A rental firm hires out robots to plastics moulders, for weeks or for years. It needs a six-axis industrial robot arm on a pedestal, with a vacuum take-out tool that carries inserts into an open mould and brings the moulding out in the same visit. Other hirers bolt on heavier tools of their own.

The units run three shifts in warm, oily halls at 5 to 45 °C. New operators drive them into their travel limits, which may cost only cheap spare parts. A motor must be exchangeable without taking the arm apart. Hoses must not snag on the mould. A separate 200 V three-phase controller drives the arm, and the hall supplies air at 6 bar. The arm must satisfy ISO 10218-1.

The maker has foundries for iron and light alloys, die casters, forges, moulders and heat treaters as suppliers. Its own shop turns, mills, cuts gears, grinds, bends sheet, welds, paints and assembles.

| Need | Target or limit |
|---|---|
| Load on the flange | 20 kg |
| Reach, floor axis to wrist centre | 1,811 mm |
| Load moment on axes 4, 5, 6 | 44, 44, 22 N m |
| Speed, each axis alone | axes 1–3: 150°/s; 4–5: 300°/s; 6: 450°/s |
| Swing about the floor axis | at least 300° |
| Repeatability | 0.1 mm |
| Tool's reach beyond the flange | at least 800 mm |
| Turn of the gripping head | at least 75° |
| Moulding and inserts | 0.5 kg |
| Floor space | 700 × 700 mm |
| Existing floor anchors | M16, at corners and mid-sides of a 540 mm square |
| Mass without controller | 400 kg |
| Cost to make, without controller | €15,000 |
| Volume | 2,000 a year |

# The design

**1. Two load cases, not one**

A 20 kg load uses up the 44 N m wrist moment at 44 / (20 × 9.81) = 0.224 m from axis 5. With the flange 100 mm out, a heavy tool's centre of mass may lie 124 mm beyond it. The take-out tool is the opposite case: light, but over 800 mm long. The wrist must suit both, though never together.

**2. Reach without a linkage**

Axis 2 stands 150 mm ahead of axis 1. The lower arm is 790 mm long. The forearm line lies 250 mm above axis 3 and runs 835 mm to the wrist centre. Stretched out, that gives 150 + 790 + √(250² + 835²) = 1,811.6 mm.

A parallel linkage could keep the axis 3 drive down at the shoulder. That drive weighs 16 kg and costs axis 2 16 × 9.81 × 0.79 = 124 N m. But the linkage's rod would block the elbow's travel over the back, so the drive sits at the elbow and axis 3 turns through 458°.

**3. Wrist motors behind, hoses through the middle**

Three 1.8 kg motors in the wrist would add about 5.4 × 9.81 × 0.76 = 40 N m to axis 3, a tenth of its rating. They would also fill the space that the hoses need. So they sit in the elbow. Two nested tubes round a guide pipe of 49 mm bore, then two shafts beside it, carry the drives of axes 5 and 6 forward. The price is more gears, and more play.

**4. What each axis needs and gets**

| Axis | Ratio | Motor speed / limit, rpm | Rated / peak, N m |
|---|---|---|---|
| 1 | 130 | 4,230 / 4,500 at 195°/s | 980 / 2,450 |
| 2 | 121 | 3,530 / 4,500 at 175°/s | 1,225 / 3,000 |
| 3 | 121 | 3,630 / 4,000 at 180°/s | 412 / 1,029 |
| 4 | 49 | 2,940 / 5,000 at 360°/s | 57 / 150 |
| 5 | 67 | 4,000 / 5,000 at 360°/s | 64 / 150 |
| 6 | 44 | 4,070 / 5,000 at 550°/s | 44 / 80 |

- Axis 3 holds 20 × 9.81 × 1.09 = 214 N m of load, and by estimate about as much again of forearm and wrist.
- Axis 2 holds 20 × 9.81 × 1.88 = 369 N m of load, and by estimate 870 N m of arm.
- Axes 1 to 3 use bought cycloidal reducers. Axis 1's main bearing is rated for 3,920 N m of tilt, against about 3,200 N m when axis 2 gives its peak: 3,000 N m, and the arm's weight 150 mm off centre. A folding stop cup is worse: with the drive cut, it puts an estimated 46 kN × 0.132 m = 6,072 N m on the bearing. Before release, the bearing's maker must confirm that it bears such a blow, or the cups must fold at less force over a longer way.
- Axis 4 has two spur stages. Axes 5 and 6 each use a bought hypoid pair; after axis 6's, a bevel pair turns the flange.
- Every motor has a brake.

**5. Limits that are meant to be hit**

Axis 1 swings 340°. Beyond that, a steel dog under the turret meets a lug on the base. Its finger tapers from 26 to 11 mm, so it bends before the casting breaks. Two screws free it. Whether it stops the stretched arm at 195°/s before it bends clear of the lug is still to be worked out; if it does not, dog and lug must both be made stronger.

Axis 2's lug meets soft steel cups, 32 mm across with 2.2 mm walls, 2° past each end of travel. By estimate a cup folds at 46 kN over 31 mm; this is still to be tested. Each costs a turned cup and one screw. A rigid stop would pass the blow into the castings.

Axis 3's long travel leaves no place for a fixed stop. A tapped hole takes an optional one that narrows the range.

**6. A long, light tool**

A stainless tube, 40 × 2 mm, carries the head and hides the hoses. The fingertips reach 909 mm beyond the flange. Each finger has three cups on either face, and each face has its own ejector: one holds inserts while the other takes the moulding.

An air cylinder of 32 mm bore and 80 mm stroke works on a 59 mm lever and turns the head 86°. Its weakest moment is 415 N × 35 mm = 14.5 N m. Head and moulding need about 3.6 N m.

By its volumes the tool weighs about 5.6 kg, centred 0.63 m from axis 5: 35 N m. Half a kilogram at the cups adds 5 N m.

**7. Iron below, aluminium above**

Base and turret are cast iron, where mass costs the drives little. From the lower arm outward the castings are aluminium A356; iron would weigh 2.7 times as much on axes that are already fully used.

The lower arm is a closed box with 7 mm walls. Pressure die casting cannot draw its inside, so it is sand-cast round cores. Pattern costs also suit €15,000 at 2,000 a year.

The pedestal is welded from laser-cut plate and two bent 6 mm channels. A casting would only add weight and a pattern.

**8. Gears without tooth grinding**

Grinding every tooth would strain the cost target. Most gears that decide the wrist's play are therefore nitrided 31CrMoV9, which hardly changes size, and stay as hobbed. The other spur gears are case-hardened 16MnCr5, their teeth cut thinner to allow for distortion. Shims set the hypoid and bevel meshes.

**9. Cables that twist, hoses that slide**

The harness rises through a 59 mm pipe in axis 1. A loose 760 mm length between its ties takes up the twist. It then runs under a cover on the lower arm and crosses the elbow in a loop.

The tool's hoses run free for 1,470 mm from valve bank to pole. Axes 4 and 6 can twist them by 470°, or 320° a metre.

**Making**

- Large housings: sand-cast, milled, painted.
- Gears and shafts: turned, toothed, hardened, with ground seats.
- Pedestal, sheet covers and brackets: laser-cut, and bent where needed.
- Tool: stainless tube and sheet, welded.
- Guide-pipe bush and locating pucks: turned acetal.
- Bought: motors, reducers, hypoid sets, bearings, seals, cylinder, ejectors, valve and cups.

**Assembly and service**

1. Weld and paint the pedestal; bolt on the base.
2. Fit cable pipe, axis 1 reducer, centre gear, turret and motor.
3. Fit stop cups, axis 2 reducer, lower arm and motor; then the axis 3 reducer, elbow and motor.
4. Build forearm and gearbox together on the bench, and set them on the elbow.
5. Slide in the wrist motors from behind. In service they leave through the same hatch.
6. Build and shim the wrist as a unit, and screw it on.
7. Lay the harness, close the covers, fit valves and tool.

**Check against the brief**

| Target | Verdict |
|---|---|
| 20 kg load | To be tested. Stretched level, axes 2 and 3 hold about 1,240 and 420 N m, just over their ratings but far below their peaks. The reducers' life and the motors' heating over three shifts at 45 °C must first be worked out; if either falls short, larger drives must go in |
| Reach | Met: 1,811 mm |
| Wrist moments | The motors suffice, with 57, 64 and 44 N m rated; the life of the gears is to be tested |
| Speeds | Met by motor speed, each axis alone; how soon a full load reaches them is to be tested |
| Floor-axis swing | Met: 340° |
| Repeatability | Not yet met by estimate, and to be tested. An estimated 4 arcminutes of play at axis 5 is 0.12 mm at the flange unless gravity keeps the teeth on one side. Closer gears there would not be enough: with the flange at full reach, 0.1 mm leaves axis 1, which gravity never loads, 0.1 / 1,911 rad, or 0.18 arcminutes, and reducers of its kind have up to about 1. The operating instructions therefore have each place approached from the same side every time, so that the play is always taken up the same way; whether 0.1 mm then holds is part of the test |
| Tool reach, head turn | Met: 909 mm, 86° |
| 0.5 kg moulding | Open until the tool is weighed with its hose cover: without one, it and the moulding take an estimated 40 of 44 N m at rest. How fast the wrist may swing so long a tool is to be tested |
| Floor space, anchors | Met: 614 × 600 mm, including the air valve; holes match |
| Mass | Met by estimate: 336 kg |
| 200 V, air at 6 bar | Motors and cylinder met: all six motors are 200 V types, and at 6 bar the head gets 14.5 N m for the 3.6 it needs; the ejectors' suction is to be tested |
| Cost | Not costed; served by sand castings, unground teeth, the sheet pedestal and catalogue drives. The parts list must be priced before release |
| 2,000 a year | Processes chosen for it; capacity to be tested |
| Crashes, heat and oil, ISO 10218-1 | To be tested. Axes 3 to 6 have no fixed stops; only the controller limits them. Before release, its limits must therefore be safety-rated and cut the drives, and whether the controller and the motors' encoders allow that is still to be checked; the stopping distances still have to be worked out, and may narrow the travel |
| Motor exchange | Met: each motor unbolts from outside its gearbox, once the arm is propped and any cover is off; for the wrist motors, which sit below the oil level, the gearbox is drained first |
| Hoses clear of the mould | Not yet met, and to be tested. Forearm and pole enclose them, but the loop beside the wrist and the short branches to cylinder and cups lie open. Before release, the branches need a smooth cover, whose weight comes out of the 4 N m left at axis 5, and the loop a guard on the forearm that clears the wrist's swing. Still to be worked out are how the cover follows the head's turn, and how far the loop swells: with the wrist straight, the hoses' 1,470 mm span only 1,222 mm, which leaves 248 mm slack |

The model still lacks the cover on the hose branches, the guard round the loop and the adapter for hirers' tools.

Weak spots:

- Running axes 5 and 6 flat out against each other would ask axis 6's motor for about 5,700 rpm, so the controller must slow them.
- At the ends of wrist travel the hoses bend to an estimated 26 mm radius, tighter than the usual 30. This stays open: axis 5's travel must shrink, or hoses made for that bend must go in.
- The 50 mm passage takes the place of the ISO 9409-1-50 screw circle, so hirers' tools need an adapter. Its weight and thickness come out of the 20 kg and the 124 mm; the rental firm has still to be asked whether that will do.
- The take-out tool leaves room for barely 1 kg at the cups, and for less once its hoses are covered.

design.py (build123d, millimetres) builds the pieces and their assembly, and ends with product, the parts list, where each made piece names the folder of its shop programs. Its other words: bodies: what moves as one, the first standing still; joins: how the copies of a body hold; joints: a tree, each at 0 in the pose drawn; stops: copies that meet at the end of a range; loops: pins that close a linkage; couples: gears, screws, belts and cables; order: each copy with the way it comes from, and how far; show: about six seconds of the product at work; stands: false if it is held, hung or bolted down; mounted: what a wall, door or bench holds; yearly: how many are made in a year; spec: the ratings, loads, sizes and flows of such a product; drives: what moves each axis; tools: tool points with their payload; harnesses: wires and cables with their ends, holds and runs, cut to length. Part 1 of 6:

FILE: design.py
"""Six-axis industrial arm, 20 kg at 1,811 mm, on a pedestal, with a vacuum take-out tool.

Each link is drawn in a frame of its own: x forward, y to the robot's left, z up.
Round pieces are drawn along z, with their link's coordinate along their axis as z.
"""

import math
from collections import namedtuple
from functools import cache
from itertools import pairwise

from build123d import *


# ---------------------------------------------------------------- axes and pose
PEDESTAL_H = 300
J2_OUT, J2_UP = 150, 525
ARM_LENGTH, J4_UP, FOREARM_LENGTH, FLANGE_OUT = 790, 250, 835, 100
POSE = {"J1": -2, "J2": -41, "J3": -39.5, "J4": 0, "J5": -63, "J6": -14, "flip": 21}
RANGE = {"J1": (-170, 170), "J2": (-100, 160), "J3": (-185, 273), "J4": (-200, 200), "J5": (-140, 140), "J6": (-270, 270)}
CENTRE, J2_AT, J4_AT = (0, 0), (J2_OUT, J2_UP), (0, J4_UP)

# ---------------------------------------------------------------- fits and standards
STOCK = 3  # on cast faces that are machined
DRAFT = 1.2  # degrees, on patterns and in core boxes
LEAD = 0.5  # lead-in chamfer
SLIP, KEYED, PRESS, TIGHT = 0.03, 0.025, 0.04, 0.08  # on the shaft's diameter: play; interference of small keyed hubs, usual, and where it alone carries torque
K5, N7 = 0.01, 0.02  # interference of a bearing's seats, on the shaft and in the housing
WARM_FIT = 0.03  # of a bearing with C3 play in aluminium that the motors warm
FLOAT, NIP = 0.02, 0.2  # play of a bearing ring that slides into place; how far one that is clamped stands out of its seat
PRELOAD = 0.02  # by which the spacer of a bearing pair is ground shorter than the shoulder between the outer rings
WAVE_ROOM = 2  # for the wave washer behind a floating bearing
SHIM = 0.5  # chosen at assembly, in steps of 0.02
GASKET, GASKET_GAP = 0.5, 0.4  # under covers only; faces that carry load meet metal to metal, wetted with flange sealant
BACKLASH, BEVEL_BACKLASH = 0.02, 0.008  # off each hardened tooth, in modules; the bevels are set by shims after hardening
# The quench swells a gear by up to this share, and puts it so far out of round: its teeth are hobbed thinner by as much
QUENCH_GROWTH, QUENCH_OVAL = 0.001, 0.05
NITRIDE_GROWTH = 0.0002  # the gears that decide the wrist's backlash are nitrided instead: they swell by up to this share, and stay round
DRILL_POINT = 140
PITCH = {3: 0.5, 4: 0.7, 5: 0.8, 6: 1, 8: 1.25, 10: 1.5, 12: 1.75, 16: 2}  # ISO 261 coarse
TAP_DRILL = {3: 2.5, 4: 3.3, 5: 4.2, 6: 5, 8: 6.8, 10: 8.5, 12: 10.2, 16: 14}
GLASS_PITCH, SOCKET_PITCH, BULKHEAD_PITCH = 1.5, 1.5, 1  # M16 fine: oil sight glasses, the M12 panel socket, push-in bulkheads for 8 mm hose
CLEAR = {3: 3.4, 4: 4.5, 5: 5.5, 6: 6.6, 8: 9, 10: 11, 12: 13.5, 16: 18}  # ISO 273
HEAD = {3: 5.5, 4: 7, 5: 8.5, 6: 10, 8: 13, 10: 16, 12: 18, 16: 24}  # ISO 4762
SOCKET = {3: 2.5, 4: 3, 5: 4, 6: 5, 8: 6, 10: 8, 12: 10, 16: 14}
KEY = {12: (4, 1.5), 14: (5, 2), 16: (5, 2), 18: (6, 2.5), 19: (6, 2.5), 24: (8, 3), 57: (3, 1.2)}  # DIN 6885, shaft: width, height above the shaft; 57 is thin-walled


def polar(r, angle, about=CENTRE):
    return about[0] + r * math.cos(math.radians(angle)), about[1] + r * math.sin(math.radians(angle))


def circle(d, count, first=0, about=CENTRE):
    return [polar(d / 2, first + 360 * k / count, about) for k in range(count)]


def both(*points):
    """Points and their images across the first axis, in order round an outline."""
    return [*points, *[(p[0], -p[1], *p[2:]) for p in reversed(points)]]


def square(half):
    return both((half, half), (-half, half))


def below(point, distance, y):
    """The place at y that lies so far from a higher one."""
    return y, point[1] - math.sqrt(distance**2 - (y - point[0]) ** 2)


# ---------------------------------------------------------------- gears
Gear = namedtuple("Gear", "module teeth start end shift", defaults=(0,))


def centres(a, b):
    return a.module * (a.teeth + b.teeth) / 2


def tip(gear):
    return gear.module * (gear.teeth + 2 + 2 * gear.shift)


J1_PINION, J1_WHEEL, J1_SUN = Gear(2, 22, 41, 56), Gear(2, 78, 341, 355), Gear(1.75, 48, 317, 327)
J2_SUN, J3_SUN = Gear(1, 21, 87, 99), Gear(0.9, 18, 68, 78)
J4_PINION, J4_WHEEL = Gear(1, 16, 45, 56, 0.3), Gear(1, 116, 146, 156, -0.3)
J4_COUNTER, J4_OUTPUT = Gear(1.5, 17, 156, 175), Gear(1.5, 115, 158, 174)
J5_PINION, J6_PINION, IDLER = Gear(1.5, 24, 30, 41), Gear(1.5, 24, 16, 27), Gear(1.5, 62, 0, 11)
J5_WHEEL, J6_WHEEL = Gear(1.5, 104, 130, 140), Gear(1.5, 104, 116, 126)
J5_TUBE_GEAR, J6_TUBE_GEAR = Gear(1.5, 52, 362, 372), Gear(1.5, 52, 376, 386)
SHAFT_WHEEL, SHAFT_PINION, WRIST_GEAR = Gear(1.5, 40, 0, 10), Gear(1.5, 22, 610, 622), Gear(1.5, 22, -225, -213)
BEVEL_MODULE, BEVEL_PINION, BEVEL_WHEEL = 2, 24, 40
# A hypoid pair: a cylindrical pinion of a few starts, on a ring with teeth on its face. The thread has a lead, a tip radius, a working depth, a land,
# and flanks that lean toward the shank and toward the pinion's end; the ring's teeth run from an inner to an outer radius. Side 1 lies above J5.
Hypoid = namedtuple("Hypoid", "starts teeth lead tip depth land leans inner outer end side")
J5_HYPOID = Hypoid(2, 40, 9.5, 10.8, 2.9, 1, (30, 15), 46, 58.5, -42.5, 1)
J6_HYPOID = Hypoid(5, 40, 33, 7.5, 2.6, 1.6, (30, 20), 31, 43, -15, -1)
THREAD_PITCHES, HYPOID_BACKLASH, ROOT_GAP = 4, 0.02, 0.3  # a shim under each ring sets the backlash

# ---------------------------------------------------------------- servo motors: z = 0 on the flange, the shaft toward +z
Motor = namedtuple("Motor", "frame flange length cap pilot pilot_h circle screw shaft shoulder shaft_end draw")
LARGE = Motor(130, 14, 200, 46, 110, 5, 145, 8, 24, 8, 42, 8)  # J1, J2
MEDIUM = Motor(110, 12, 175, 40, 95, 5, 130, 8, 19, 8, 34, 5)  # J3
SMALL = Motor(60, 7, 112, 28, 50, 3, 70, 5, 14, 6, 25, 5)  # J4 to J6

# ---------------------------------------------------------------- cycloidal reducers: z = 0 on the carrier's face
Reducer = namedtuple("Reducer", "outside spigot carrier bore length flange discs pins pin_circle pin throw journal cam sun planet post_circle spread bolt")
J1_REDUCER = Reducer(250, 250, 186, 70, 71, (3, 71), (24, 11), 52, 196, 6, 1.3, 22, 30, J1_SUN, Gear(1.75, 33, 72, 82), 142, 13, 12)
J2_REDUCER = Reducer(221, 180, 156, 40, 80, (20, 45), (31, 11), 40, 164, 7, 1.4, 20, 30, J2_SUN, Gear(1, 63, 2, 13), 120, 19, 10)
J3_REDUCER = Reducer(159, 134, 118, 32, 65, (18, 36), (23, 9), 40, 121, 5, 1, 15, 22, J3_SUN, Gear(0.9, 54, 2, 11), 88, 14, 10)
J1_CASE_SCREWS = [polar(116.5, pair + s) for pair in (-84, -128, -160, 180, 152, 48, 12) for s in (-5, 5)]
J2_CASE_SCREWS = circle(200, 12, 15)
J3_CASE_SCREWS = [polar(73.5, quarter + s) for quarter in (0, 90, 180, 270) for s in (-29, -11, 11, 29)]


def posts(reducer):
    """The carrier's six posts, which stand between the three cranks."""
    return [polar(reducer.post_circle / 2, group + s * reducer.spread) for group in (30, 150, 270) for s in (-1, 1)]


def cranks(reducer):
    return circle(2 * centres(reducer.sun, reducer.planet), 3, 90)


J2_ARM_SCREWS = posts(J2_REDUCER) + circle(J2_REDUCER.post_circle, 3, 30) + circle(76, 3, 30)
# Dowels are slotted spring pins, which give where the holes of two pieces differ in pitch.
# At the reducers they carry the torque of an emergency stop, five times the rated one
SPRING_PIN_WALL = {6: 1.2, 8: 1.5, 10: 2, 12: 2.5}  # ISO 8752
J1_DOWELS, J2_DOWELS, J3_DOWELS = circle(150, 3, 64), circle(140, 3, 30 + J2_REDUCER.spread / 2), circle(102, 3, 30)
J3_CASE_DOWELS = circle(147, 4, 45)

# ---------------------------------------------------------------- pedestal
FOOT_SIDE, FOOT_T, ANCHOR = 600, 12, 270
COLUMN_SIDE, COLUMN_T, COLUMN_BEND = 420, 6, 8
TOP_SIDE, TOP_T, TOP_CORNER = 456, 16, 16
PLATE_CLAMPS = both((0, 110))  # inside the column: screws hold each plate here while its edges are broken
REGULATOR_AT, AIR_VALVE_AT = (-266, -142, 228), (-266, -66, 228)
AIR_SCREWS = [(y + s, z + 37) for _, y, z in (REGULATOR_AT, AIR_VALVE_AT) for s in (-29, 29)]
SPARE_CUP_AT = (-127, -243)

# ---------------------------------------------------------------- base: z = 0 on its mounting face
BASE_SIDE, BASE_FOOT, BASE_SEAT, BASE_H, BASE_WALL, BASE_ROOF = 343, 23, 21, 245, 17, 36
BASE_CONE = (174, 156)  # radius below and above
BASE_BOLTS = square(150)
BASE_REAR = -158
PLATE_T = 5
PLATE_SCREWS = [(y, z) for y in (-90, 90) for z in (42, 118, 194)]
INLET_AT, BATTERY_AT, AIR_INLET_AT, BOARD_AT, EARTH_AT = (20, 152), (45, 85), (-65, 130), (-31, 86), (-62, 168)
INLET_HOLES, INLET_WINDOW = both((65, 16), (-65, 16)), both((56, 17.5), (-56, 17.5))  # heavy-duty bulkhead housing, size 24 B
INLET_SCREWS = [(INLET_AT[0] + y, INLET_AT[1] + z) for y, z in INLET_HOLES]
BATTERY_SCREWS = [(BATTERY_AT[0], BATTERY_AT[1] + z) for z in (-36, 36)]
BOARD_SIZE, BOARD_HOLES, BOARD_OFF = (84, 60), both((37, 25), (-37, 25)), 10
PIPE_SCREWS = circle(82, 4, 45)
J1_DRAIN_AT, J1_DRAIN_FACE = (0, 231), 160  # for grease, under the reducer's discs
J1_STOP_ROWS = [(144, 21, 0), (240, 19, 1.8), (266, 16, 2.3)]  # z, half width, lean of the ends: the lug thickens toward its root

# ---------------------------------------------------------------- turret, in the base's heights
TURRET_UNDER, TURRET_DECK, TURRET_BOSS, TURRET_R = 313, 355, 382, 152
J1_MOTOR_AT, J1_MOTOR_FACE = polar(centres(J1_PINION, J1_WHEEL), 100), 396
TOWER_FACE, TOWER_BACK, TOWER_R, J2_MOTOR_FACE = -80, -48, 122, -24
TOWER_PAD, TOWER_PAD_BACK = [(30, 330), (160, 324), (200, 445), (58, 510)], J2_MOTOR_FACE - 2  # carries the motor's boss down to the deck
BUTTRESS_ROWS = [(TOWER_PAD_BACK - 1, 80, 156, 326, 422), (0, 81, 142, 327, 356)]  # y, rear x, front x, foot, top
LUG_TOP, LUG_UNDER = 351, 320
# So many degrees past each end of J2's range the arm's lug meets a steel cup, which stands on an abutment of the tower.
# The cup folds up at 46 kN, takes the loaded arm's 720 J and the drive's push in 31 mm, and is then replaced
J2_LUG, J2_LUG_RING, J2_LUG_END, OVERRUN = (33, 67), (113, 150), -83.5, 2
J2_STOPS = [(J2_LUG[1] - RANGE["J2"][0] + OVERRUN, 1), (J2_LUG[0] - RANGE["J2"][1] - OVERRUN, -1)]
J2_STOP_R, J2_STOP_Y, ABUTMENT_TOP, ABUTMENT_BOSS_AT = 132, -100, -117.5, (1, 493)
CRUSH_D, CRUSH_WALL, CRUSH_FLOOR, CRUSH_LENGTH = 32, 2.2, 4, 48
EYE_BOLTS, DOG_SCREWS = both((-150, 26)), both((-155, 42))
DOG_ROOT, DOG_TIP = 13, 5.5  # half widths of the stop dog's finger, which tapers so that it bends along its length
RIM_PAD, TRAY_PAD = -156, -142
J1_OUTLET_AT, J1_INLET_AT = (57, 331), (68, 10)  # for grease
J2_INLET_AT = (J2_OUT + 78, J2_UP)  # behind the reducer's discs
TRAY_SCREWS = [(-90, 329), (-66, 329)]
HOOD_REAR, HOOD_SIDE, HOOD_T = -94, -55, 1.5
HOOD_SCREWS = [(-42, 371), (8, 371)]
TIE_LEG, TIE_SCREWS, TURRET_TIE_X, BASE_TIE_Z = 100, both((11, 11)), 36, 134

# ---------------------------------------------------------------- lower arm: z runs from J2 to J3
J2_FACE, J3_FACE, ARM_FACE, RECESS_FLOOR, CHANNEL_FLOOR = -125, -140, -236, -145, -216
ARM_WALL = 7
# z, half width, outer y, inner y, bevel of the outer edges
ARM_ROWS = [(25, 121, -190, -138, 14), (100, 107, -238, -138, 28), (170, 89, -238, -146, 23), (220, 81, -238, -150, 20),
            (280, 79, -238, -152, 19), (630, 79, -238, -152, 19), (690, 81, -238, -148, 22), (788, 80, -187, -143, 14)]
ARM_WINDOWS, WINDOW_D, WINDOW_FLOOR = [(0, 200), (0, 405), (0, 610)], 62, -154.5  # core prints, shut by caps
WINDOW_RIM = [(0, 140), (90, 140), (90, 152), (50, 168), (0, 168)]  # radius, -y: inside, the wall thickens toward each window
ARM_PADS, ARM_PAD = (222, 589), both((-240, 60), (-214, 20))  # behind the cover's screws, from wall to wall and ramped at both ends
ARM_COVER_SCREWS = [(x, z) for x in (-42, 42) for z in (213, 598)]
ARM_SPARE_HOLES = [(x, z) for x in (-42, 42) for z in (232, 579)]
J2_PLUGS, J2_PLUG_FACE = [polar(56, -25), polar(56, -155)], -166
J3_PLUGS = [((0, ARM_LENGTH), -185), ((0, ARM_LENGTH + 35), -179)]

# ---------------------------------------------------------------- elbow: the origin lies on J3
ELBOW_SIDE, ELBOW_LEFT, ELBOW_REAR, ELBOW_DECK, ELBOW_WALL = -104, 162, -95, 128, 8
J3_MOTOR_FACE, J3_SCREW_SEAT, CASE_FOOT, CASE_SCREW_SEAT, VALVE_PAD = -60, -68.6, 103, 53.5, 133
# The gear case hangs between two cheeks. A ribbed beam under it, the deck and the rear wall tie them into a closed frame
CHEEKS, BAY_REAR, BEAM_REAR, BEAM_UNDER, BEAM_TOP, BEAM_RIB = (-71, 135), 84.5, 96, 8, 48, 7
J3_INLET_AT, J3_INLET_SEAT = (0, -73), -84  # for grease, behind the reducer's discs
CASE_REAR, WRIST_MOTOR_FACE, CASE_FLOOR, CASE_FRONT, NOSE_FRONT = 87, 100, 114, 178, 220
OCTAGON = [(-52, 350), (-112, 283), (-112, 211), (-48, 150), (48, 150), (112, 211), (112, 283), (52, 350)]
NOSE_OCTAGON = [(-44, 328), (-96, 279), (-96, 213), (-44, 168), (44, 168), (90, 213), (90, 279), (44, 328)]
TUB = [(-90, 232), (-90, CASE_FOOT), (-68, CASE_FOOT), (-68, 52), (132, 52), (132, 188), (106, 232)]
COUNTER_AT = below(J4_AT, centres(J4_COUNTER, J4_OUTPUT), -15)
COUNTER_SIDESTEP = 5.5  # the countershaft comes in so far off its axis, for its front bearing to pass the output gear
IDLER_AT = below(J4_AT, centres(IDLER, J5_WHEEL), 67)
J4_MOTOR_AT = below(COUNTER_AT, centres(J4_PINION, J4_WHEEL), -26)
J5_MOTOR_AT, J6_MOTOR_AT = (below(IDLER_AT, centres(J5_PINION, IDLER), y) for y in (36, 98))
WRIST_MOTORS = [J4_MOTOR_AT, J5_MOTOR_AT, J6_MOTOR_AT]
CASE_SCREWS = [(x, y) for x in (112, 139, 166) for y in (-86, 148)]
CASE_DOWELS = [(96, y) for _, y in CASE_SCREWS[:2]]
NOSE_TIE_SCREWS = [(s * y, z) for y, z in ((46, 339), (99, 278), (99, 218)) for s in (-1, 1)]  # from behind
NOSE_SCREWS = [(120, 182), (122, 112), (123, 62), (67, 61), (5, 62), (-58, 62), (-88, 136)]
NOSE_DOWELS = [(-102, J4_UP), (4, 78)]
GUARD_SCREWS, GUARD_T = circle(130, 4, 45, J4_AT), 4
J4_RING = (186, 202)  # where the crossed-roller bearing RB12016 lies
J6_TUBE_BEARING, BORE_RING_GROOVE = (100, 110), (79.6, 2.1)  # where the 6812 lies, and the groove of the ring SB 78 before it
RETAINER_SCREWS, RETAINER_T = circle(161, 16, 0, J4_AT), 6
FOREARM_SCREWS = circle(106, 8, 22.5)
RIB_HOLES, DECK_HOLES = [(109, 158), (109, 139)], [(-40, 117), (29, 117)]  # for the user's fittings
BLANK_SCREW_AT = (95, 46)  # shuts the thread of the optional stop that narrows J3's range; the full 458 degrees leave no place for one
ELBOW_CLAMP_SCREWS = [(181, 83), (181, 63)]
J4_GLASS_AT, J4_PLUGS = (62, 118), [(36, 72), (100, 170)]  # oil level, drain and filler
ELBOW_EAVE, ELBOW_SLANT = 84, 47  # where the rear wall leans in toward the deck, and by how much
HATCH_Y, HATCH_SCREWS, HATCH_SLANT_SCREWS = (-60, 132), [(-67, 72), (141, 72)], [(-67, 36), (141, 36)]
MOTOR_COVER_SCREWS = [(-62, 94), (40, 94), (152, 94), (152, 30)]
PAN_FRONT, PAN_FRONT_SCREWS, PAN_REAR_SCREWS = 194.5, [(-40, 38), (120, 38)], [(-40, 2), (120, 2)]
VALVE_SCREWS, VALVE_PLATE_Y, VALVE_PLATE_T, VALVE_BEND = [(-20, -12), (24, -12)], 25, 5, 7.5
USER_SOCKET_AT, AIR_OUTLET_AT = (66, 143), (30, 142)
RAIL_X, RAIL_SCREWS, SUPPLY_X = AIR_OUTLET_AT[0], (183.5, 226), -35
EJECTOR_HEIGHTS, EJECTOR_SCREWS, FLIP_VALVE_Z = (204, 163), (-75, 5), 248

# ---------------------------------------------------------------- forearm: x counts from J3, along J4
# x, outer y, y of the outer shoulder, half height, y of the inner shoulder, inner y, radius of the outer creases
FOREARM_ROWS = [(222, -89, -50, 63, 30, 65, 5), (282, -91, -58, 66, 30, 65, 5), (350, -112, -100, 76, 28, 65, 30),
                (415, -125, -101, 76, 28, 65, 30), (560, -125, -101, 76, 28, 60, 30), (630, -125, -101, 76, -22, -16, 30)]
FLAT_HALF = 22  # of the upright band along the outer face
COVER_SPLIT, COVER_FRONT, WRIST_SEAM, BAY_FRONT, BAY_HALF = -95, 570, 630, 554, 60
COVER_CORNER = 40
COVER_OUTLINE = both((COVER_FRONT, 90), (360, 90), (320, FLAT_HALF, COVER_CORNER))
COVER_SCREWS = both((563, 69), (503, 69), (436, 69), (370, 69), (343, 35), (563, 6)) + [(563, 59)]
SHAFT_Z = 22
SHAFT_Y = -math.sqrt(centres(J5_TUBE_GEAR, SHAFT_WHEEL) ** 2 - SHAFT_Z**2)
PINION_Y = SHAFT_Y - centres(SHAFT_PINION, WRIST_GEAR)
SHAFTS, PINIONS = both((SHAFT_Y, SHAFT_Z)), both((PINION_Y, SHAFT_Z))  # J5 above, J6 below
BRIDGE_X, BRIDGE_Y, WHEEL_HUB = (388, 416), (-88, -42), 26
SHAFT_WHEEL_X = J5_TUBE_GEAR.start, J6_TUBE_GEAR.start
BRIDGE_SCREWS, BRIDGE_DOWELS = both((397, 50)), both((410, 50))
# The wrist stands on two dowels. Two screws enter from its inner face, two from under the forearm's cover
WRIST_DOWELS, WRIST_INNER_SCREWS, WRIST_OUTER_SCREWS = both((-75, 60)), both((-42, 54)), both((-103, 47.5))
PINION_RETAINER_SCREWS = both((-82, 40)) + circle(26, 2, 0, (PINION_Y, 0))
GREASE_PLUGS = [(495, -53), (372, -53)]  # the gears under the forearm's cover run in grease; the second plug lets it in at their mesh
TROUGH_FLOOR = -28
HOSE_CLIP_AT, HOSE_CLIP_REACH, HOSE_EYE = (594, -27), 27, 36  # an eye in which the tool's hoses slide and turn

# ---------------------------------------------------------------- wrist: the origin is the wrist centre
WRIST_R, WRIST_INNER, WRIST_FLOOR, WRIST_ROOM = 76, -54, -62, 124
WRIST_REAR = WRIST_SEAM - FOREARM_LENGTH
CAP_TIP, CAP_SLANT, FACET_SLANT, CAP_SEAT = (-92, -122), 17, 23, 4
CAP_SCREWS = both((150, 42), (94, 69), (28.5, 34))
CAP_PLUG_AT, CAP_GLASS_AT = (21, 5), (85, 46)
THRUST_X, NEEDLE_X, PINION_RETAINER_T, WRIST_SCREW_SEAT = WRIST_REAR - NIP, -92, 5, -185  # where the pinions' bearings begin
J5_RING_BACK, J5_RING_SEAT, J6_RING_BACK, J6_RING_HUB = 77 + SHIM, 80, 80 + SHIM, 92  # from the wrist centre
J5_OUTER_SCREWS, J5_INNER_SCREWS = circle(105, 8, 22.5), circle(65, 8, 22.5)  # crossed-roller ring 55 x 120 x 15
BARREL_D, BARREL_FRONT = 104, 75
J6_SCREWS, TOOL_SCREWS = circle(94, 8, 22.5), circle(64, 8, 22.5)
TOOL_DOWEL_AT, LOBE_PLUG_AT = polar(32, 0), (0, -66)
PASSAGE = 50
# The guide pipe is turned true at both ends. Its track is ground and chromed for the seal in the J6 tube's mouth
PIPE_D, PIPE_BORE, PIPE_END, PIPE_TRACK, PIPE_SEAL_X = 52, 49, 51.6, (51.85, 380, 398), 385
SPINDLE_THREAD = (56, 1)  # M56 x 1, for the nut that clamps bevel wheel and bearings on the flange

# ---------------------------------------------------------------- tool: x runs along J6 from the wrist centre
POLE_D, POLE_WALL, POLE_X = 40, 2, (106, 728)
POLE_WINDOWS, POLE_TIES = (420, 590), (492, 602)
# Each pivot is a shoulder screw ISO 7379, 10 x 80: it passes through the near cheek, and its nut clamps the far one against the shoulder.
PIN_D, PIN_LENGTH, PIN_THREAD = 10, 80, 13
YOKE_X, YOKE_T = 378, 4
YOKE_HALF = PIN_LENGTH / 2 - YOKE_T / 2
EYE_HALF, EYE_PLAY = 7, 0.6  # half the width of the cylinder's eyes, and the room on each side that the sawn spacers leave
BUSH_D, BUSH_FLANGE, BUSH_SEAT = 12, 1, YOKE_HALF - 1.2  # the head swings in two flanged bushes
CYLINDER_PIVOT, HEAD_PIVOT = (440, -70), (748, 0)
CYLINDER_SHUT, STROKE, PISTON_AT, PISTON_T = 266, 80, 45, 20  # from eye to eye
ROD_PIN, BEAM_AT, BEAM_SIDE, BEAM_HALF = (40, -44), (42, -6), 40, 124  # from the head's pivot
FINGER_Y, FINGER_W, FINGER_T, FINGER_END = 85, 62, 5, 262
CUP_SPREAD, PUCK_X, PUCK_FLOOR = 22, 190, 18.8
NEAR_CUPS = [(153, 1), (230, 1), (230, -1)]  # along the finger; toward the middle or away from it
FAR_CUPS = [(173, -1), (249, -1), (249, 1)]

# ---------------------------------------------------------------- turned pieces: where they start, then (diameter, up to) outside and inside
Turned = namedtuple("Turned", "start outside inside gears keyway", defaults=((), (), None))


def motor_pinion(motor, gear, outside):
    """A cup on the motor's keyed shaft, drawn against its shoulder by a screw."""
    floor = motor.shaft_end + 3
    return Turned(motor.shoulder, outside, [(motor.shaft, floor), (CLEAR[motor.draw], outside[-1][1])], [gear], (motor.shaft, motor.shoulder, motor.shaft_end))


TURNED = {
    "Cable pipe": Turned(228, [(61.9, 232), (94, 237), (64.5, 364), (65, 388)], [(59, 388)]),  # the last step is the seal's track
    "Centre gear": Turned(306, [(75 - FLOAT, 316), (79, 317), (tip(J1_SUN), 327), (78, J1_WHEEL.start), (tip(J1_WHEEL), 355), (80, 357), (75 + K5, 367)], [(67, 367)], [J1_WHEEL, J1_SUN]),
    "J1 pinion": motor_pinion(LARGE, J1_PINION, [(38, 41), (tip(J1_PINION), 56)]),
    "J2 input gear": motor_pinion(LARGE, J2_SUN, [(37, 54), (18, 87), (tip(J2_SUN), 99)]),
    "J2 stop cup": Turned(0, [(CRUSH_D, CRUSH_LENGTH)], [(CLEAR[6], CRUSH_FLOOR), (CRUSH_D - 2 * CRUSH_WALL, CRUSH_LENGTH)]),
    "J3 input gear": motor_pinion(MEDIUM, J3_SUN, [(29, 44), (13.5, 68), (tip(J3_SUN), 78)]),
    "J4 pinion": motor_pinion(SMALL, J4_PINION, [(24, 30.5), (14, 45), (tip(J4_PINION), 56)]),
    "J5 pinion": motor_pinion(SMALL, J5_PINION, [(26, 30), (tip(J5_PINION), 41)]),
    "J6 pinion": motor_pinion(SMALL, J6_PINION, [(26, 16), (tip(J6_PINION), 27), (26, 41)]),
    "J4 countershaft": Turned(105, [(15 + K5, 114), (17.5, 138), (18 + PRESS, 156), (tip(J4_COUNTER), 175), (19, 187), (15 + K5, 196)], [], [J4_COUNTER]),
    "J4 wheel": Turned(138, [(32, 146), (tip(J4_WHEEL), 156)], [(18, 156)], [J4_WHEEL], (18, 138, 156)),
    "J4 output gear": Turned(158, [(tip(J4_OUTPUT), 174), (128, J4_RING[0]), (120 - SLIP, 196 - NIP)], [(90 - N7, 168), (85, 196 - NIP)], [J4_OUTPUT]),
    "J4 sleeve": Turned(J4_RING[1], [(127, 204), (130, 222)], [(120 - SLIP - PRESS, 222)]),
    "Idler stud": Turned(96, [(12 + PRESS, 114), (20, 116), (15 + K5, 140.5)]),
    "Idler": Turned(0, [(tip(IDLER), 11), (44, 13)], [(35 - N7, 11), (30, 13)], [IDLER]),
    "J5 transfer gear": Turned(130, [(tip(J5_WHEEL), 140), (75, 158)], [(68, 158)], [J5_WHEEL]),
    "J6 transfer gear": Turned(91.5, [(60 - FLOAT, J6_TUBE_BEARING[1]), (65, 116), (tip(J6_WHEEL), 126), (72, 129)], [(55, 116), (59, 129)], [J6_WHEEL]),
    "J5 tube": Turned(130, [(68 + TIGHT, 158), (70 + K5, 206), (75, 216), (75.5, 345), (74, 362), (tip(J5_TUBE_GEAR), 372)], [(62, 347), (68 - N7, 372)], [J5_TUBE_GEAR]),
    "J6 tube": Turned(116, [(59 + TIGHT, 129.5), (60, 376), (tip(J6_TUBE_GEAR), 386), (68, 392.5)], [(55, PIPE_SEAL_X), (62, 392.5)], [J6_TUBE_GEAR]),
    "Guide pipe": Turned(84, [(PIPE_END, 96), (PIPE_D, PIPE_TRACK[1]), PIPE_TRACK[::2], (PIPE_D, 550), (PIPE_END, 574)], [(PIPE_BORE, 574)]),
    "Pipe bush": Turned(81, [(61.6, CASE_REAR), (75.9, 90)], [(PIPE_BORE - 1, 83), (PIPE_END + 0.15, 90)]),
    "Shaft wheel": Turned(0, [(tip(SHAFT_WHEEL), 10), (23, WHEEL_HUB), (20 + K5, 33)], [(12, 33)], [SHAFT_WHEEL], (12, 0, 33)),
    "Drive shaft": Turned(374, [(12 - SLIP, 412), (16.5, 582), (17 - SLIP, 594), (17 + K5, 604), (22, 610), (tip(SHAFT_PINION), 622)], [], [SHAFT_PINION]),
    "Wrist gear": Turned(-225, [(tip(WRIST_GEAR), -213), (20, THRUST_X)], [(12, THRUST_X)], [WRIST_GEAR], (12, -225, THRUST_X)),
    "J5 sleeve": Turned(52.5, [(80, 61.5)], [(75 - PRESS, 61.5)]),
    "Bevel cartridge": Turned(46, [(55 + PRESS, 62), (55 - SLIP, 77), (50 - SLIP, 80)], [(42 - N7, 58), (37, 68), (42 - N7, 80)]),
    "Bevel pinion": Turned(31.4, [(51.4, 43), (26, 46 - SHIM), (20 + K5, 79.5), (16 - SLIP, J6_RING_HUB - 0.5)]),
    "Bevel spacer": Turned(58, [(26, 68 - PRELOAD)], [(20.1, 68 - PRELOAD)]),
    "Bevel wheel": Turned(18, [(82, 31), (68, 52 - SHIM)], [(62, 22.5), (57, 52 - SHIM)], [], (57, 22.5, 52 - SHIM)),
    "J6 bearing housing": Turned(52, [(85 - SLIP, BARREL_FRONT), (BARREL_D, 89), (88, 95)], [(78 - N7, 62), (73, 76), (78 - N7, 88), (84, 95)]),
    "Flange": Turned(6, [(54, 15.5), (SPINDLE_THREAD[0], 23), (54.4, 25), (57 + KEYED, 52.5), (60 + K5, 86), (65, 88), (72, FLANGE_OUT)], [(PASSAGE, FLANGE_OUT)]),
    "Spindle spacer": Turned(62 + PRELOAD, [(65, 76)], [(60.1, 76)]),
    "Spindle nut": Turned(16.5, [(61, 22.5)], [(SPINDLE_THREAD[0], 22.5)]),
    "Pole flange": Turned(96, [(PASSAGE - SLIP, FLANGE_OUT), (74, POLE_X[0])], [(POLE_D - 2 * POLE_WALL, POLE_X[0])]),
    "Pole collar": Turned(369, [(62, YOKE_X)], [(POLE_D + 0.2, YOKE_X)]),
    "Puck": Turned(0, [(16, 13), (42, 30)], [(CLEAR[5], PUCK_FLOOR), (16, 30)]),  # the moulding seats on it once the cups have given 3
}

# ================================================================ features
CUT, KEEP = Mode.SUBTRACT, Mode.INTERSECT


def at_x(x):
    return Plane.YZ.offset(x)  # sketched in y, z


def at_y(y):
    return Plane.XZ.offset(-y)  # sketched in x, z


def at_z(z):
    return Plane.XY.offset(z)  # sketched in x, y


def at_cap(height):
    """The slanted split of the wrist's cap."""
    c, s = polar(1, CAP_SLANT)
    return Plane((*CAP_TIP, 0), x_dir=(c, s, 0), z_dir=(s, -c, 0)).offset(height)


def at_slant(depth):
    """The leaning top of the elbow's rear wall, sketched across and up the slope."""
    c, s = polar(1, ELBOW_SLANT)
    return Plane((ELBOW_REAR, 0, ELBOW_EAVE), x_dir=(0, 1, 0), z_dir=(c, 0, -s)).offset(depth)


def polygon(plane, corners, r=0):
    """A sketch with its corners rounded by r, or by their own third number."""
    with BuildSketch(plane) as sketch:
        Polygon(*[c[:2] for c in corners], align=None)
        for c in corners:
            if radius := c[2] if len(c) > 2 else r:
                fillet(sketch.vertices().sort_by_distance((c[0], c[1], 0))[0], radius)
    return sketch.sketch


def discs(plane, d, points=(CENTRE,)):
    with BuildSketch(plane) as sketch:
        with Locations(*points):
            Circle(d / 2)
    return sketch.sketch


def box(u0, u1, v0, v1):
    return [(u0, v0), (u1, v0), (u1, v1), (u0, v1)]


def span(sketch, at, start, end, mode=Mode.ADD, taper=0):
    way = at(end).origin - at(start).origin
    extrude(sketch, way.length, dir=way.normalized(), taper=taper, mode=mode)


def prism(at, start, end, corners, r=0, mode=Mode.ADD):
    span(polygon(at(start), corners, r), at, start, end, mode)


def rod(at, start, end, d, points=(CENTRE,), mode=Mode.ADD):
    span(discs(at(start), d, points), at, start, end, mode)


def leaning(height):
    """By how much a drafted wall of this height leans."""
    return height * math.tan(math.radians(DRAFT))


def drafted(sketch, at, parting, *ends, mode=Mode.ADD):
    """A cast prism: it has the sketch's size on the parting, and tapers toward each of its ends."""
    halves = []
    for end in ends:
        way = (at(end).origin - at(parting).origin).normalized()
        with BuildPart(mode=Mode.PRIVATE) as half:
            span(sketch, at, parting, end)
            draft(half.faces().filter_by(lambda face: abs(face.normal_at().dot(way)) < 0.5), Plane(at(parting).origin, z_dir=way), DRAFT)
        halves.append(half.part)
    add(Part() + halves, mode=mode)


def cast_prism(at, parting, ends, corners, r=0, mode=Mode.ADD):
    drafted(polygon(at(parting), corners, r), at, parting, *ends, mode=mode)


def spin(profile, plane=Plane.XY, mode=Mode.ADD):
    """Revolves (radius, height) corners about the plane's normal."""
    section = Plane(plane.origin, x_dir=plane.x_dir, z_dir=-plane.y_dir)
    revolve(polygon(section, profile), Axis(plane.origin, plane.z_dir), mode=mode)


# A machined side: its sketch plane, and whether the tool comes along that plane's normal or against it.
Side = namedtuple("Side", "plane way")


def facing(at):
    return (lambda level: Side(at(level), 1)), (lambda level: Side(at(level), -1))


top, under = facing(at_z)
front, rear = facing(at_x)
right, left = facing(at_y)
cap_side, cap_underside = facing(at_cap)
slant_side = facing(at_slant)[1]

Flat = namedtuple("Flat", "side corners r above", defaults=(0, STOCK + 1))  # a milled face
Seat = namedtuple("Seat", "side points d depth above fit boss", defaults=(0, False, 0))  # a round recess; with boss, a ring about a spigot
Hole = namedtuple("Hole", "side points d depth above thread length fit fine", defaults=(0, 0, 0, False, 0))  # drilled; tapped or reamed; fine: the pitch, if not coarse


def tapped(side, points, size, length, depth=None, fine=0):
    return Hole(side, points, size - fine if fine else TAP_DRILL[size], depth or length + 3 * (fine or PITCH[size]), thread=size, length=length, fine=fine)


def reamed(side, points, d, depth):
    return Hole(side, points, d, depth, fit=True)


def spots(side, points=(CENTRE,)):
    """Places on a side, with z pointing out of the metal."""
    plane = side.plane
    return [Plane(plane.from_local_coords(tuple(p)), x_dir=plane.x_dir, z_dir=plane.z_dir * side.way).location for p in points]


def shifted(points, by):
    return [(u + by[0], v + by[1]) for u, v in points]


def swung(points, angle, about=CENTRE):
    return [polar(v, angle + 90, polar(u, angle, about)) for u, v in points]


def cutter(cut):
    """The room that one machined feature takes."""
    with BuildPart() as tool:
        if isinstance(cut, Flat):
            extrude(polygon(cut.side.plane, cut.corners, cut.r), cut.above, dir=cut.side.plane.z_dir * cut.side.way)
            return [tool.part]
        r = cut.d / 2
        if isinstance(cut, Hole) and cut.thread:
            mouth = [(r, -cut.length), (cut.thread / 2, -cut.length), (cut.thread / 2, 0)]
        else:
            mouth = [(r, -LEAD), (r + LEAD, 0)] if cut.fit and not cut.above else [(r, cut.above)]
        inner = cut.boss / 2 if isinstance(cut, Seat) else 0
        point = r / math.tan(math.radians(DRILL_POINT / 2)) if isinstance(cut, Hole) else 0
        spin([(inner, -cut.depth - point), (r, -cut.depth), *mouth, (inner, cut.above)])
    return [place * tool.part for place in spots(cut.side, cut.points)]


def machine(cuts):
    if cuts:
        add([room for cut in cuts for room in cutter(cut)], mode=CUT)


def stepped(start, steps, sign):
    """(radius, z) corners along stepped diameters, each standing edge chamfered; sign is 1 outside, -1 inside."""
    corners, z = [], start
    for k, (d, end) in enumerate(steps):
        before, after = (sign * (d - steps[j][0]) / 2 if 0 <= j < len(steps) else 9 for j in (k - 1, k + 1))
        r = d / 2
        corners += [(r - sign * LEAD, z), (r, z + LEAD)] if before > 2 * LEAD else [(r, z)]
        corners += [(r, end - LEAD), (r - sign * LEAD, end)] if after > 2 * LEAD else [(r, end)]
        z = end
    return corners


def half_tooth(module, teeth, r, shift=0, backlash=BACKLASH):
    """Half the angle, in degrees, of a 20 degree involute tooth at the radius r."""
    pressure, pitch_r = math.radians(20), module * teeth / 2
    there = math.acos(min(pitch_r * math.cos(pressure) / r, 1))
    thickness = module * (math.pi / 2 + 2 * shift * math.tan(pressure) - backlash)
    return math.degrees(thickness / 2 / pitch_r + math.tan(pressure) - pressure - math.tan(there) + there)


def tooth_gaps(gear):
    """What the hob takes out of a blank; one tooth points along x."""
    outer = tip(gear) / 2 + 0.05
    root = tip(gear) / 2 - 2.25 * gear.module
    base = gear.module * gear.teeth / 2 * math.cos(math.radians(20))
    foot = base if base > root + 0.2 else root

    def at(r, side, tooth=0):
        return polar(r, 360 * tooth / gear.teeth + side * half_tooth(gear.module, gear.teeth, r, gear.shift))

    edges = []
    for k in range(gear.teeth):
        edges += [Edge.make_line(at(outer, -1, k), at(outer, 1, k)), Edge.make_line(at(root, 1, k), at(root, -1, k + 1))]
        for side in (-1, 1):
            edges.append(Edge.make_three_point_arc(*(at(r, side, k) for r in (foot, (foot + outer) / 2, outer))))
            if foot > root:
                edges.append(Edge.make_line(at(root, side, k), at(foot, side, k)))
    return at_z(gear.start) * Face(Wire.make_circle(outer + 1), Wire.combine(edges))


def turn(piece, outside=()):
    """Revolves a turned piece, stepped or with this outside, then cuts its teeth and the keyway of its bore."""
    end = piece.outside[-1][1]
    inside = stepped(piece.start, piece.inside, -1) if piece.inside else [(0, piece.start), (0, end)]
    spin((outside or stepped(piece.start, piece.outside, 1)) + inside[::-1])
    for gear in piece.gears:
        span(tooth_gaps(gear), at_z, gear.start, gear.end, CUT)
    if piece.keyway:
        bore, start, stop = piece.keyway
        width, height = KEY[bore]
        prism(at_z, start, stop, box(0, bore / 2 + height + 0.3, -width / 2, width / 2), mode=CUT)


def turned_piece(name, cuts=(), groove=None):
    """The groove has a diameter, a start and an end."""
    with BuildPart() as piece:
        turn(TURNED[name])
        if groove:
            spin(box(groove[0] / 2, groove[0] / 2 + 2, *groove[1:]), mode=CUT)
        machine(cuts)
    return piece.part


def key_seat(shaft, start, end):
    """The closed groove of a round-ended key, on the shaft's +x side."""
    width, height = KEY[shaft]
    return Flat(front(shaft / 2 + height - width), box(-width / 2, width / 2, start, end), width / 2 - 0.01, width)


# Sheet metal: a panel has corners, holes ((u, v, d) or outlines) and flaps. A flap is bent up from the edge start-end and lies to its left;
# its own panel is sketched from that edge's start, with v = 0 where the bend ends.
Sheet = namedtuple("Sheet", "plane thickness radius panel")
Panel = namedtuple("Panel", "corners holes flaps", defaults=((), ()))
Flap = namedtuple("Flap", "start end angle panel")


def punched(points, d):
    return [(u, v, d) for u, v in points]


def fold(sheet):
    plane, t, r, panel = sheet
    with BuildSketch(plane) as blank:
        add(polygon(Plane.XY, panel.corners))
        for hole in panel.holes:
            add(polygon(Plane.XY, hole) if isinstance(hole, list) else discs(Plane.XY, hole[2], [hole[:2]]), mode=CUT)
    extrude(blank.sketch, t, dir=plane.z_dir)
    for flap in panel.flaps:
        start, end = plane.from_local_coords(flap.start), plane.from_local_coords(flap.end)
        edge, up = Plane(start, x_dir=end - start, z_dir=plane.z_dir), flap.angle > 0
        pivot = t + r if up else -r
        section = polygon(Plane(start, x_dir=edge.x_dir, z_dir=-edge.y_dir), box(0, (end - start).length, 0, t))
        revolve(section, Axis(start + edge.z_dir * pivot, edge.x_dir if up else -edge.x_dir), abs(flap.angle))
        fold(Sheet(Plane(edge.location * Pos(0, 0, pivot) * Rot(flap.angle, 0, 0) * Pos(0, 0, -pivot)), t, r, flap.panel))


def sheet_piece(sheet, cuts=()):
    with BuildPart() as piece:
        fold(sheet)
        machine(cuts)
    return piece.part


def cast_piece(body, core, cuts):
    with BuildPart() as piece:
        add(body)
        add(core, mode=CUT)
        machine(cuts)
    return piece.part


def motor_screws(motor, about=CENTRE):
    return circle(motor.circle, 4, 45, about)


# ================================================================ pedestal
FOOT_PLATE = Sheet(at_z(0), FOOT_T, 0, Panel([(*p, 10) for p in square(FOOT_SIDE / 2)], punched(square(ANCHOR) + circle(2 * ANCHOR, 4), CLEAR[16])))
FOOT_PLATE_CLAMP_HOLES = Hole(top(FOOT_T), PLATE_CLAMPS, CLEAR[6], FOOT_T + 2)
TOP_EDGE, TOP_CUT = TOP_SIDE / 2, TOP_SIDE / 2 - TOP_CORNER
TOP_PLATE = Sheet(at_z(-TOP_T), TOP_T, 0, Panel(both((TOP_EDGE, TOP_CUT), (TOP_CUT, TOP_EDGE), (-TOP_CUT, TOP_EDGE), (-TOP_EDGE, TOP_CUT)), [(0, 0, 100)]))
TOP_PLATE_CLAMP_HOLES = Hole(top(0), PLATE_CLAMPS, CLEAR[6], TOP_T + 2)
TOP_PLATE_CUTS = [tapped(top(0), BASE_BOLTS, 16, TOP_T + 4), TOP_PLATE_CLAMP_HOLES]
COLUMN_H, COLUMN_FLAT = PEDESTAL_H - FOOT_T - TOP_T, COLUMN_SIDE / 2 - COLUMN_T - COLUMN_BEND
COLUMN_LEG = Panel(box(0, COLUMN_H, 0, COLUMN_FLAT))
COLUMN_HALF = Sheet(at_x(-COLUMN_SIDE / 2), COLUMN_T, COLUMN_BEND, Panel(box(-COLUMN_FLAT, COLUMN_FLAT, 0, COLUMN_H), [], [
    Flap((-COLUMN_FLAT, 0), (-COLUMN_FLAT, COLUMN_H), 90, COLUMN_LEG), Flap((COLUMN_FLAT, COLUMN_H), (COLUMN_FLAT, 0), 90, COLUMN_LEG)]))
RIGHT_COLUMN_CUTS = [tapped(left(COLUMN_SIDE / 2), shifted(AIR_SCREWS, (0, -FOOT_T)), 6, COLUMN_T + 2)]


def make_foot_plate():
    return sheet_piece(FOOT_PLATE, [FOOT_PLATE_CLAMP_HOLES])


def make_top_plate():
    return sheet_piece(TOP_PLATE, TOP_PLATE_CUTS)


def make_left_column():
    return sheet_piece(COLUMN_HALF)


def make_right_column():
    return sheet_piece(COLUMN_HALF, RIGHT_COLUMN_CUTS)


# ================================================================ base
@cache
def base_body():
    low, high = BASE_CONE
    edge, back, deck = BASE_SIDE / 2, BASE_REAR, BASE_FOOT + 2

    def foot(sx, sy, z, lean):
        near, far = 57 + lean, edge - lean
        return polygon(at_z(z), [(sx * near, sy * near), (sx * far, sy * near), (sx * far, sy * far, 20), (sx * near, sy * far)])

    with BuildPart() as base:
        spin([(0, -STOCK), (low, -STOCK), (high, BASE_H - 3, 14), (100, BASE_H - 2), (98, BASE_H + STOCK), (0, BASE_H + STOCK)])
        split(bisect_by=at_x(back), keep=Keep.TOP)
        # the connector box grows out of the cone
        loft([polygon(at_z(z), both((-40, wide), (-70, wide), (back, narrow, 8))) for z, wide, narrow in ((-STOCK, 157, 114), (208, 141, 108), (218, 132, 100))], ruled=True)
        for sx, sy in square(1):  # four feet
            loft([foot(sx, sy, z, lean) for z, lean in ((-STOCK, 0), (BASE_FOOT - 1, 0.6), (deck, 3.6))], ruled=True)
        with BuildPart():  # coves blend them into the cone
            wall = low - (low - high) * (deck + STOCK) / BASE_H - 0.3
            spin([(wall - 8, deck - 2), (wall + 16, deck - 2), (wall + 16, deck - 0.3), (wall, deck - 0.3, 14), (wall - 2, deck + 25), (wall - 8, deck + 25)])
            with BuildPart(mode=KEEP):
                for sx, sy in square(1):
                    loft([foot(sx, sy, z, lean) for z, lean in ((deck - 2, 4), (deck + 25, 7))])
            split(bisect_by=at_x(back + 1), keep=Keep.TOP)
        loft([polygon(at_z(z), box(126 + lean, 162 - lean, -half, half), 4) for z, half, lean in J1_STOP_ROWS], ruled=True)  # J1 stop
        cast_prism(at_z, 130, [BASE_H - 3.5], box(-13, 13, 135, J1_DRAIN_FACE + 2.2), 4)  # pad of the drain
    return base.part

@cache
def base_core():
    low, high = (r - BASE_WALL for r in BASE_CONE)
    with BuildPart() as core:
        spin([(0, -40), (low - 2, -40), (low, -STOCK), (high + 2, BASE_H - BASE_ROOF, 16),
              (41, BASE_H - BASE_ROOF, 15), (28, 227), (0, 227)])  # a bell mouth leads the harness into the pipe
        split(bisect_by=at_x(BASE_REAR + BASE_WALL), keep=Keep.TOP)
        prism(at_x, BASE_REAR - 10, -90, box(-78, 78, 44, 184), 12)
    return core.part


BASE_BOLT_HOLES = Hole(under(0), BASE_BOLTS, CLEAR[16], BASE_FOOT + 3)
BASE_PLATE_HOLES = tapped(rear(BASE_REAR), PLATE_SCREWS, 5, 11)
BASE_DRAIN = tapped(left(J1_DRAIN_FACE + 0.5), [J1_DRAIN_AT], 12, 16, 112)
BASE_FOOT_CUTS = [Flat(under(0), square(180)), Seat(top(BASE_SEAT), BASE_BOLTS, 32, 0, STOCK + 2)]
BASE_CUTS = [
    Seat(top(BASE_H), [CENTRE], 204, 0, STOCK),
    Seat(top(BASE_H), [CENTRE], 100, 13, fit=True),
    Seat(top(BASE_H - 13), [CENTRE], 67.2, 1.6),  # for an O-ring 63 x 2
    Seat(top(BASE_H - 13), [CENTRE], 62, 24),
    tapped(top(BASE_H), posts(J1_REDUCER), 12, 25, 29),
    reamed(top(BASE_H), J1_DOWELS, 12, 18),
    tapped(top(BASE_H - 13), PIPE_SCREWS, 4, 9),
]


def make_base():
    return cast_piece(base_body(), base_core(), [*BASE_FOOT_CUTS, *BASE_CUTS, BASE_BOLT_HOLES, BASE_PLATE_HOLES, BASE_DRAIN])


CONNECTOR_PLATE = Sheet(at_x(BASE_REAR - PLATE_T), PLATE_T, 0, Panel([(*p, 6) for p in box(-100, 100, 32, 204)], [
    *punched(PLATE_SCREWS, CLEAR[5]), [(*p, 3) for p in shifted(INLET_WINDOW, INLET_AT)], [(*p, 3) for p in shifted(square(29.5), BATTERY_AT)]]))
CONNECTOR_PLATE_CUTS = [tapped(front(BASE_REAR), INLET_SCREWS + BATTERY_SCREWS + [EARTH_AT] + [(INLET_AT[0] + v, BASE_TIE_Z - u) for u, v in TIE_SCREWS], 4, PLATE_T + 2),
                        tapped(front(BASE_REAR), [AIR_INLET_AT], 16, PLATE_T + 3, fine=BULKHEAD_PITCH), tapped(front(BASE_REAR), shifted(BOARD_HOLES, BOARD_AT), 3, PLATE_T + 1.5)]


def make_connector_plate():
    return sheet_piece(CONNECTOR_PLATE, CONNECTOR_PLATE_CUTS)


TIE_BRACKET = Sheet(at_z(0), 2, 2, Panel(both((17, 20, 3), (4, 20)), punched(TIE_SCREWS, CLEAR[4]), [
    Flap((4, -20), (4, 20), 90, Panel([(0, 0), (40, 0), (40, TIE_LEG - 4, 6), (0, TIE_LEG - 4, 6)], punched([(7, TIE_LEG - 14), (33, TIE_LEG - 14)], 6)))]))


def make_tie_bracket():
    return sheet_piece(TIE_BRACKET)


def make_encoder_board():
    with BuildPart() as board:
        with BuildSketch():
            Rectangle(*BOARD_SIZE)
            with Locations(*BOARD_HOLES):
                Circle(1.6, mode=CUT)
        extrude(amount=1.6)
    return board.part


CABLE_PIPE_CUTS = [Hole(under(232), PIPE_SCREWS, CLEAR[4], 6)]


def make_cable_pipe():
    return turned_piece("Cable pipe", CABLE_PIPE_CUTS)


def make_centre_gear():
    return turned_piece("Centre gear")


def make_j1_pinion():
    return turned_piece("J1 pinion")


# ================================================================ turret
TOWER_MIDDLE = (TOWER_FACE + TOWER_BACK) / 2  # where the two cores meet that shape the tower


def stop_seat(angle, side):
    """The drafted flank of the abutment on which one of J2's stop cups stands."""
    (x, z), = swung([(J2_STOP_R, side * CRUSH_LENGTH)], angle, J2_AT)
    (out_x, out_z), (along_x, along_z) = polar(1, angle - 90 * side), polar(1, angle)
    return Side(Plane((x, J2_STOP_Y, z), x_dir=(along_x, 0, along_z), z_dir=(out_x, -leaning(1), out_z)), 1)


@cache
def turret_body():
    """It is parted on its sole."""
    sole, face = TURRET_UNDER - STOCK, TOWER_FACE + 1
    flank = CRUSH_LENGTH - leaning(TOWER_MIDDLE - J2_STOP_Y)
    abutment = [corner for angle, side in J2_STOPS for corner in swung([(J2_STOP_R + side * r, side * flank) for r in (-20.5, 20.5)], angle, J2_AT)]
    with BuildPart() as turret:
        spin([(0, sole), (TURRET_R, sole), (TURRET_R - 1, 336, 4), (134, TURRET_DECK + 2, 4), (96, TURRET_DECK + 2, 4), (93, TURRET_BOSS, 6), (0, TURRET_BOSS)])
        # the tower that carries J2
        with BuildSketch(at_y(TOWER_MIDDLE)) as tower:
            with Locations(J2_AT):
                Circle(TOWER_R)
            add(polygon(Plane.XY, [(-6, 340), (60, 318), (192, 318, 10), (206, 430), polar(TOWER_R - 1, 158, J2_AT), (-4, 508)]))
        drafted(tower.sketch, at_y, TOWER_MIDDLE, face, TOWER_BACK)
        spin([(0, 21), (100, 21, 6), (106, -TOWER_BACK + 2), (112.5, -face - 2), (112, -TOWER_FACE + STOCK), (0, -TOWER_FACE + STOCK)], at_y(0).shift_origin((J2_OUT, 0, J2_UP)))
        cast_prism(at_y, TOWER_MIDDLE, [ABUTMENT_TOP, TOWER_BACK - 2], abutment, 3)
        drafted(discs(at_y(TOWER_MIDDLE), 22, [ABUTMENT_BOSS_AT]), at_y, TOWER_MIDDLE, ABUTMENT_TOP - 1.5, HOOD_SIDE - 2)
        cast_prism(at_y, TOWER_BACK - 2, [TOWER_PAD_BACK], TOWER_PAD)
        loft([polygon(at_y(y), box(*edges)) for y, *edges in BUTTRESS_ROWS], ruled=True)  # buttress
        cast_prism(at_y, TOWER_MIDDLE, [-84, -60], [(-38, 350), (0, 350), (0, 470), (-38, 434, 8)])  # rib
        loft([polygon(at_y(y), box(-37 + lean, -15 - lean, 345, z), 3) for y, z, lean in ((-80, 433, 0), (-88, 432, 0.2), (-124, 374, 1))], ruled=True)
        # J1 motor pad, lifting lug, and pads for the hood, the grease outlet and the cable tray
        cast_prism(at_z, sole, [J1_MOTOR_FACE + STOCK], shifted(square(68), J1_MOTOR_AT), 17)
        cast_prism(at_z, sole, [LUG_TOP + STOCK], both((-120, 84), (-167, 80, 8)))
        cast_prism(at_z, 350, [TURRET_BOSS - 1], box(HOOD_REAR - STOCK, -60, -54, 22), 4)
        cast_prism(at_z, sole, [344], box(40, 74, RIM_PAD - STOCK, -120), 3)
        cast_prism(at_z, sole, [342], box(-102, -54, TRAY_PAD - STOCK, -100), 3)
    return turret.part


@cache
def turret_core():
    with BuildPart() as core:
        spin([(0, 280), (103, 280), (101.5, 330, 3), (84, 334, 3), (83.5, 357, 3), (32, 357), (31, TURRET_BOSS), (0, TURRET_BOSS)])
        drafted(discs(at_z(328), 60, [J1_MOTOR_AT]), at_z, 328, 420)
        spin([(0, 0), (49, 0), (50, 45), (86, 45, 3), (87.5, 105), (0, 105)], at_y(0).shift_origin((J2_OUT, 0, J2_UP)))
    return core.part


J1_CASE_SEATS = Seat(top(TURRET_DECK), J1_CASE_SCREWS[2:], 18, 0, TURRET_BOSS - TURRET_DECK)
J1_CASE_HOLES = Hole(under(316), J1_CASE_SCREWS, CLEAR[10], 42)
EYE_BOLT_HOLES = tapped(top(LUG_TOP), EYE_BOLTS, 10, 20, 36)
J2_STOP_HOLES = [tapped(stop_seat(*stop), [CENTRE], 6, 10) for stop in J2_STOPS]
TURRET_CUTS = [
    Seat(under(TURRET_UNDER), [CENTRE], 2 * TURRET_R + 76, 0, STOCK),
    Seat(under(TURRET_UNDER), [CENTRE], J1_REDUCER.outside, 3, fit=True),
    Seat(under(316), [CENTRE], 210, 14),
    Seat(under(357), [CENTRE], 95 + FLOAT, 10 + WAVE_ROOM, fit=True),
    Seat(under(367 + WAVE_ROOM), [CENTRE], 85, 10, fit=True),
    Seat(under(379), [CENTRE], 70, 22),
    Flat(under(LUG_UNDER), box(-180, -144, -70, 70), 9, 8),
    tapped(under(LUG_UNDER), DOG_SCREWS, 10, 19),
    Flat(top(J1_MOTOR_FACE), shifted(square(69), J1_MOTOR_AT), 16),
    Seat(top(J1_MOTOR_FACE), [J1_MOTOR_AT], LARGE.pilot, LARGE.pilot_h + 1, fit=True),
    tapped(top(J1_MOTOR_FACE), motor_screws(LARGE, J1_MOTOR_AT), 8, 19),
    tapped(top(TURRET_BOSS), shifted(TIE_SCREWS, (TURRET_TIE_X, 0)), 4, 8),
    Seat(top(TURRET_BOSS - 2), [J1_INLET_AT], 18, 0, STOCK),
    tapped(top(TURRET_BOSS - 2), [J1_INLET_AT], 8, 12, 25),
    Seat(top(LUG_TOP), EYE_BOLTS, 26, 0, STOCK + 1),
    Seat(right(TOWER_FACE), [J2_AT], J2_REDUCER.outside + 6, 0, STOCK),
    Flat(right(-104), box(-14, 42, TURRET_DECK, 372), 6.2, 34),  # seats the two J1 screws under the abutment
    Seat(right(TOWER_FACE), [J2_AT], J2_REDUCER.spigot, 38, fit=True),
    Seat(right(-42), [J2_AT], LARGE.pilot, 22, fit=True),
    tapped(right(TOWER_FACE), shifted(J2_CASE_SCREWS, J2_AT), 10, 18),
    tapped(right(ABUTMENT_TOP - 1.5), [ABUTMENT_BOSS_AT], 8, 10),
    Flat(right(RIM_PAD), box(30, 84, 306, 354), 9),
    tapped(right(RIM_PAD), [J1_OUTLET_AT], 8, 12, 75),
    Flat(right(TRAY_PAD), box(-112, -50, 300, 352), 6),
    tapped(right(TRAY_PAD), TRAY_SCREWS, 6, 12),
    Seat(left(J2_MOTOR_FACE), [J2_AT], 204, 0, STOCK),
    Seat(left(J2_MOTOR_FACE), [J2_AT], LARGE.pilot + 2 * LEAD, LEAD),
    tapped(left(J2_MOTOR_FACE), motor_screws(LARGE, J2_AT), 8, 13, 15),
    tapped(left(J2_MOTOR_FACE), [J2_INLET_AT], 8, 12, 22),
    Flat(rear(HOOD_REAR), box(-64, 28, 361, 392), 9),
    tapped(rear(HOOD_REAR), HOOD_SCREWS, 5, 10),
]


def make_turret():
    return cast_piece(turret_body(), turret_core(), [*TURRET_CUTS, J1_CASE_SEATS, J1_CASE_HOLES, EYE_BOLT_HOLES, *J2_STOP_HOLES])


# The dog's finger is weaker than the base's lug: in a crash it bends, and is replaced.
STOP_DOG = Sheet(at_x(-165), 20, 0, Panel([
    (-60, LUG_UNDER), (-60, 306, 3), (-DOG_ROOT, 306, 10), (-DOG_TIP, 247, 3), (DOG_TIP, 247, 3), (DOG_ROOT, 306, 10), (60, 306, 3), (60, LUG_UNDER)]))
STOP_DOG_CUTS = [Hole(top(LUG_UNDER), DOG_SCREWS, CLEAR[10], 16)]


def make_stop_dog():
    return sheet_piece(STOP_DOG, STOP_DOG_CUTS)


def make_j2_stop_cup():
    return turned_piece("J2 stop cup")


HOOD_WIDTH = 73
HOOD_CHEEK = Panel([(0, 0), (60, 0), (60, 150), (40, 150), (40, 73), (-20, 73), (-2, 8)])
HOOD_TOP = Panel(box(0, HOOD_WIDTH, 0, 62), [], [Flap((0, 2), (0, 62), 90, HOOD_CHEEK)])
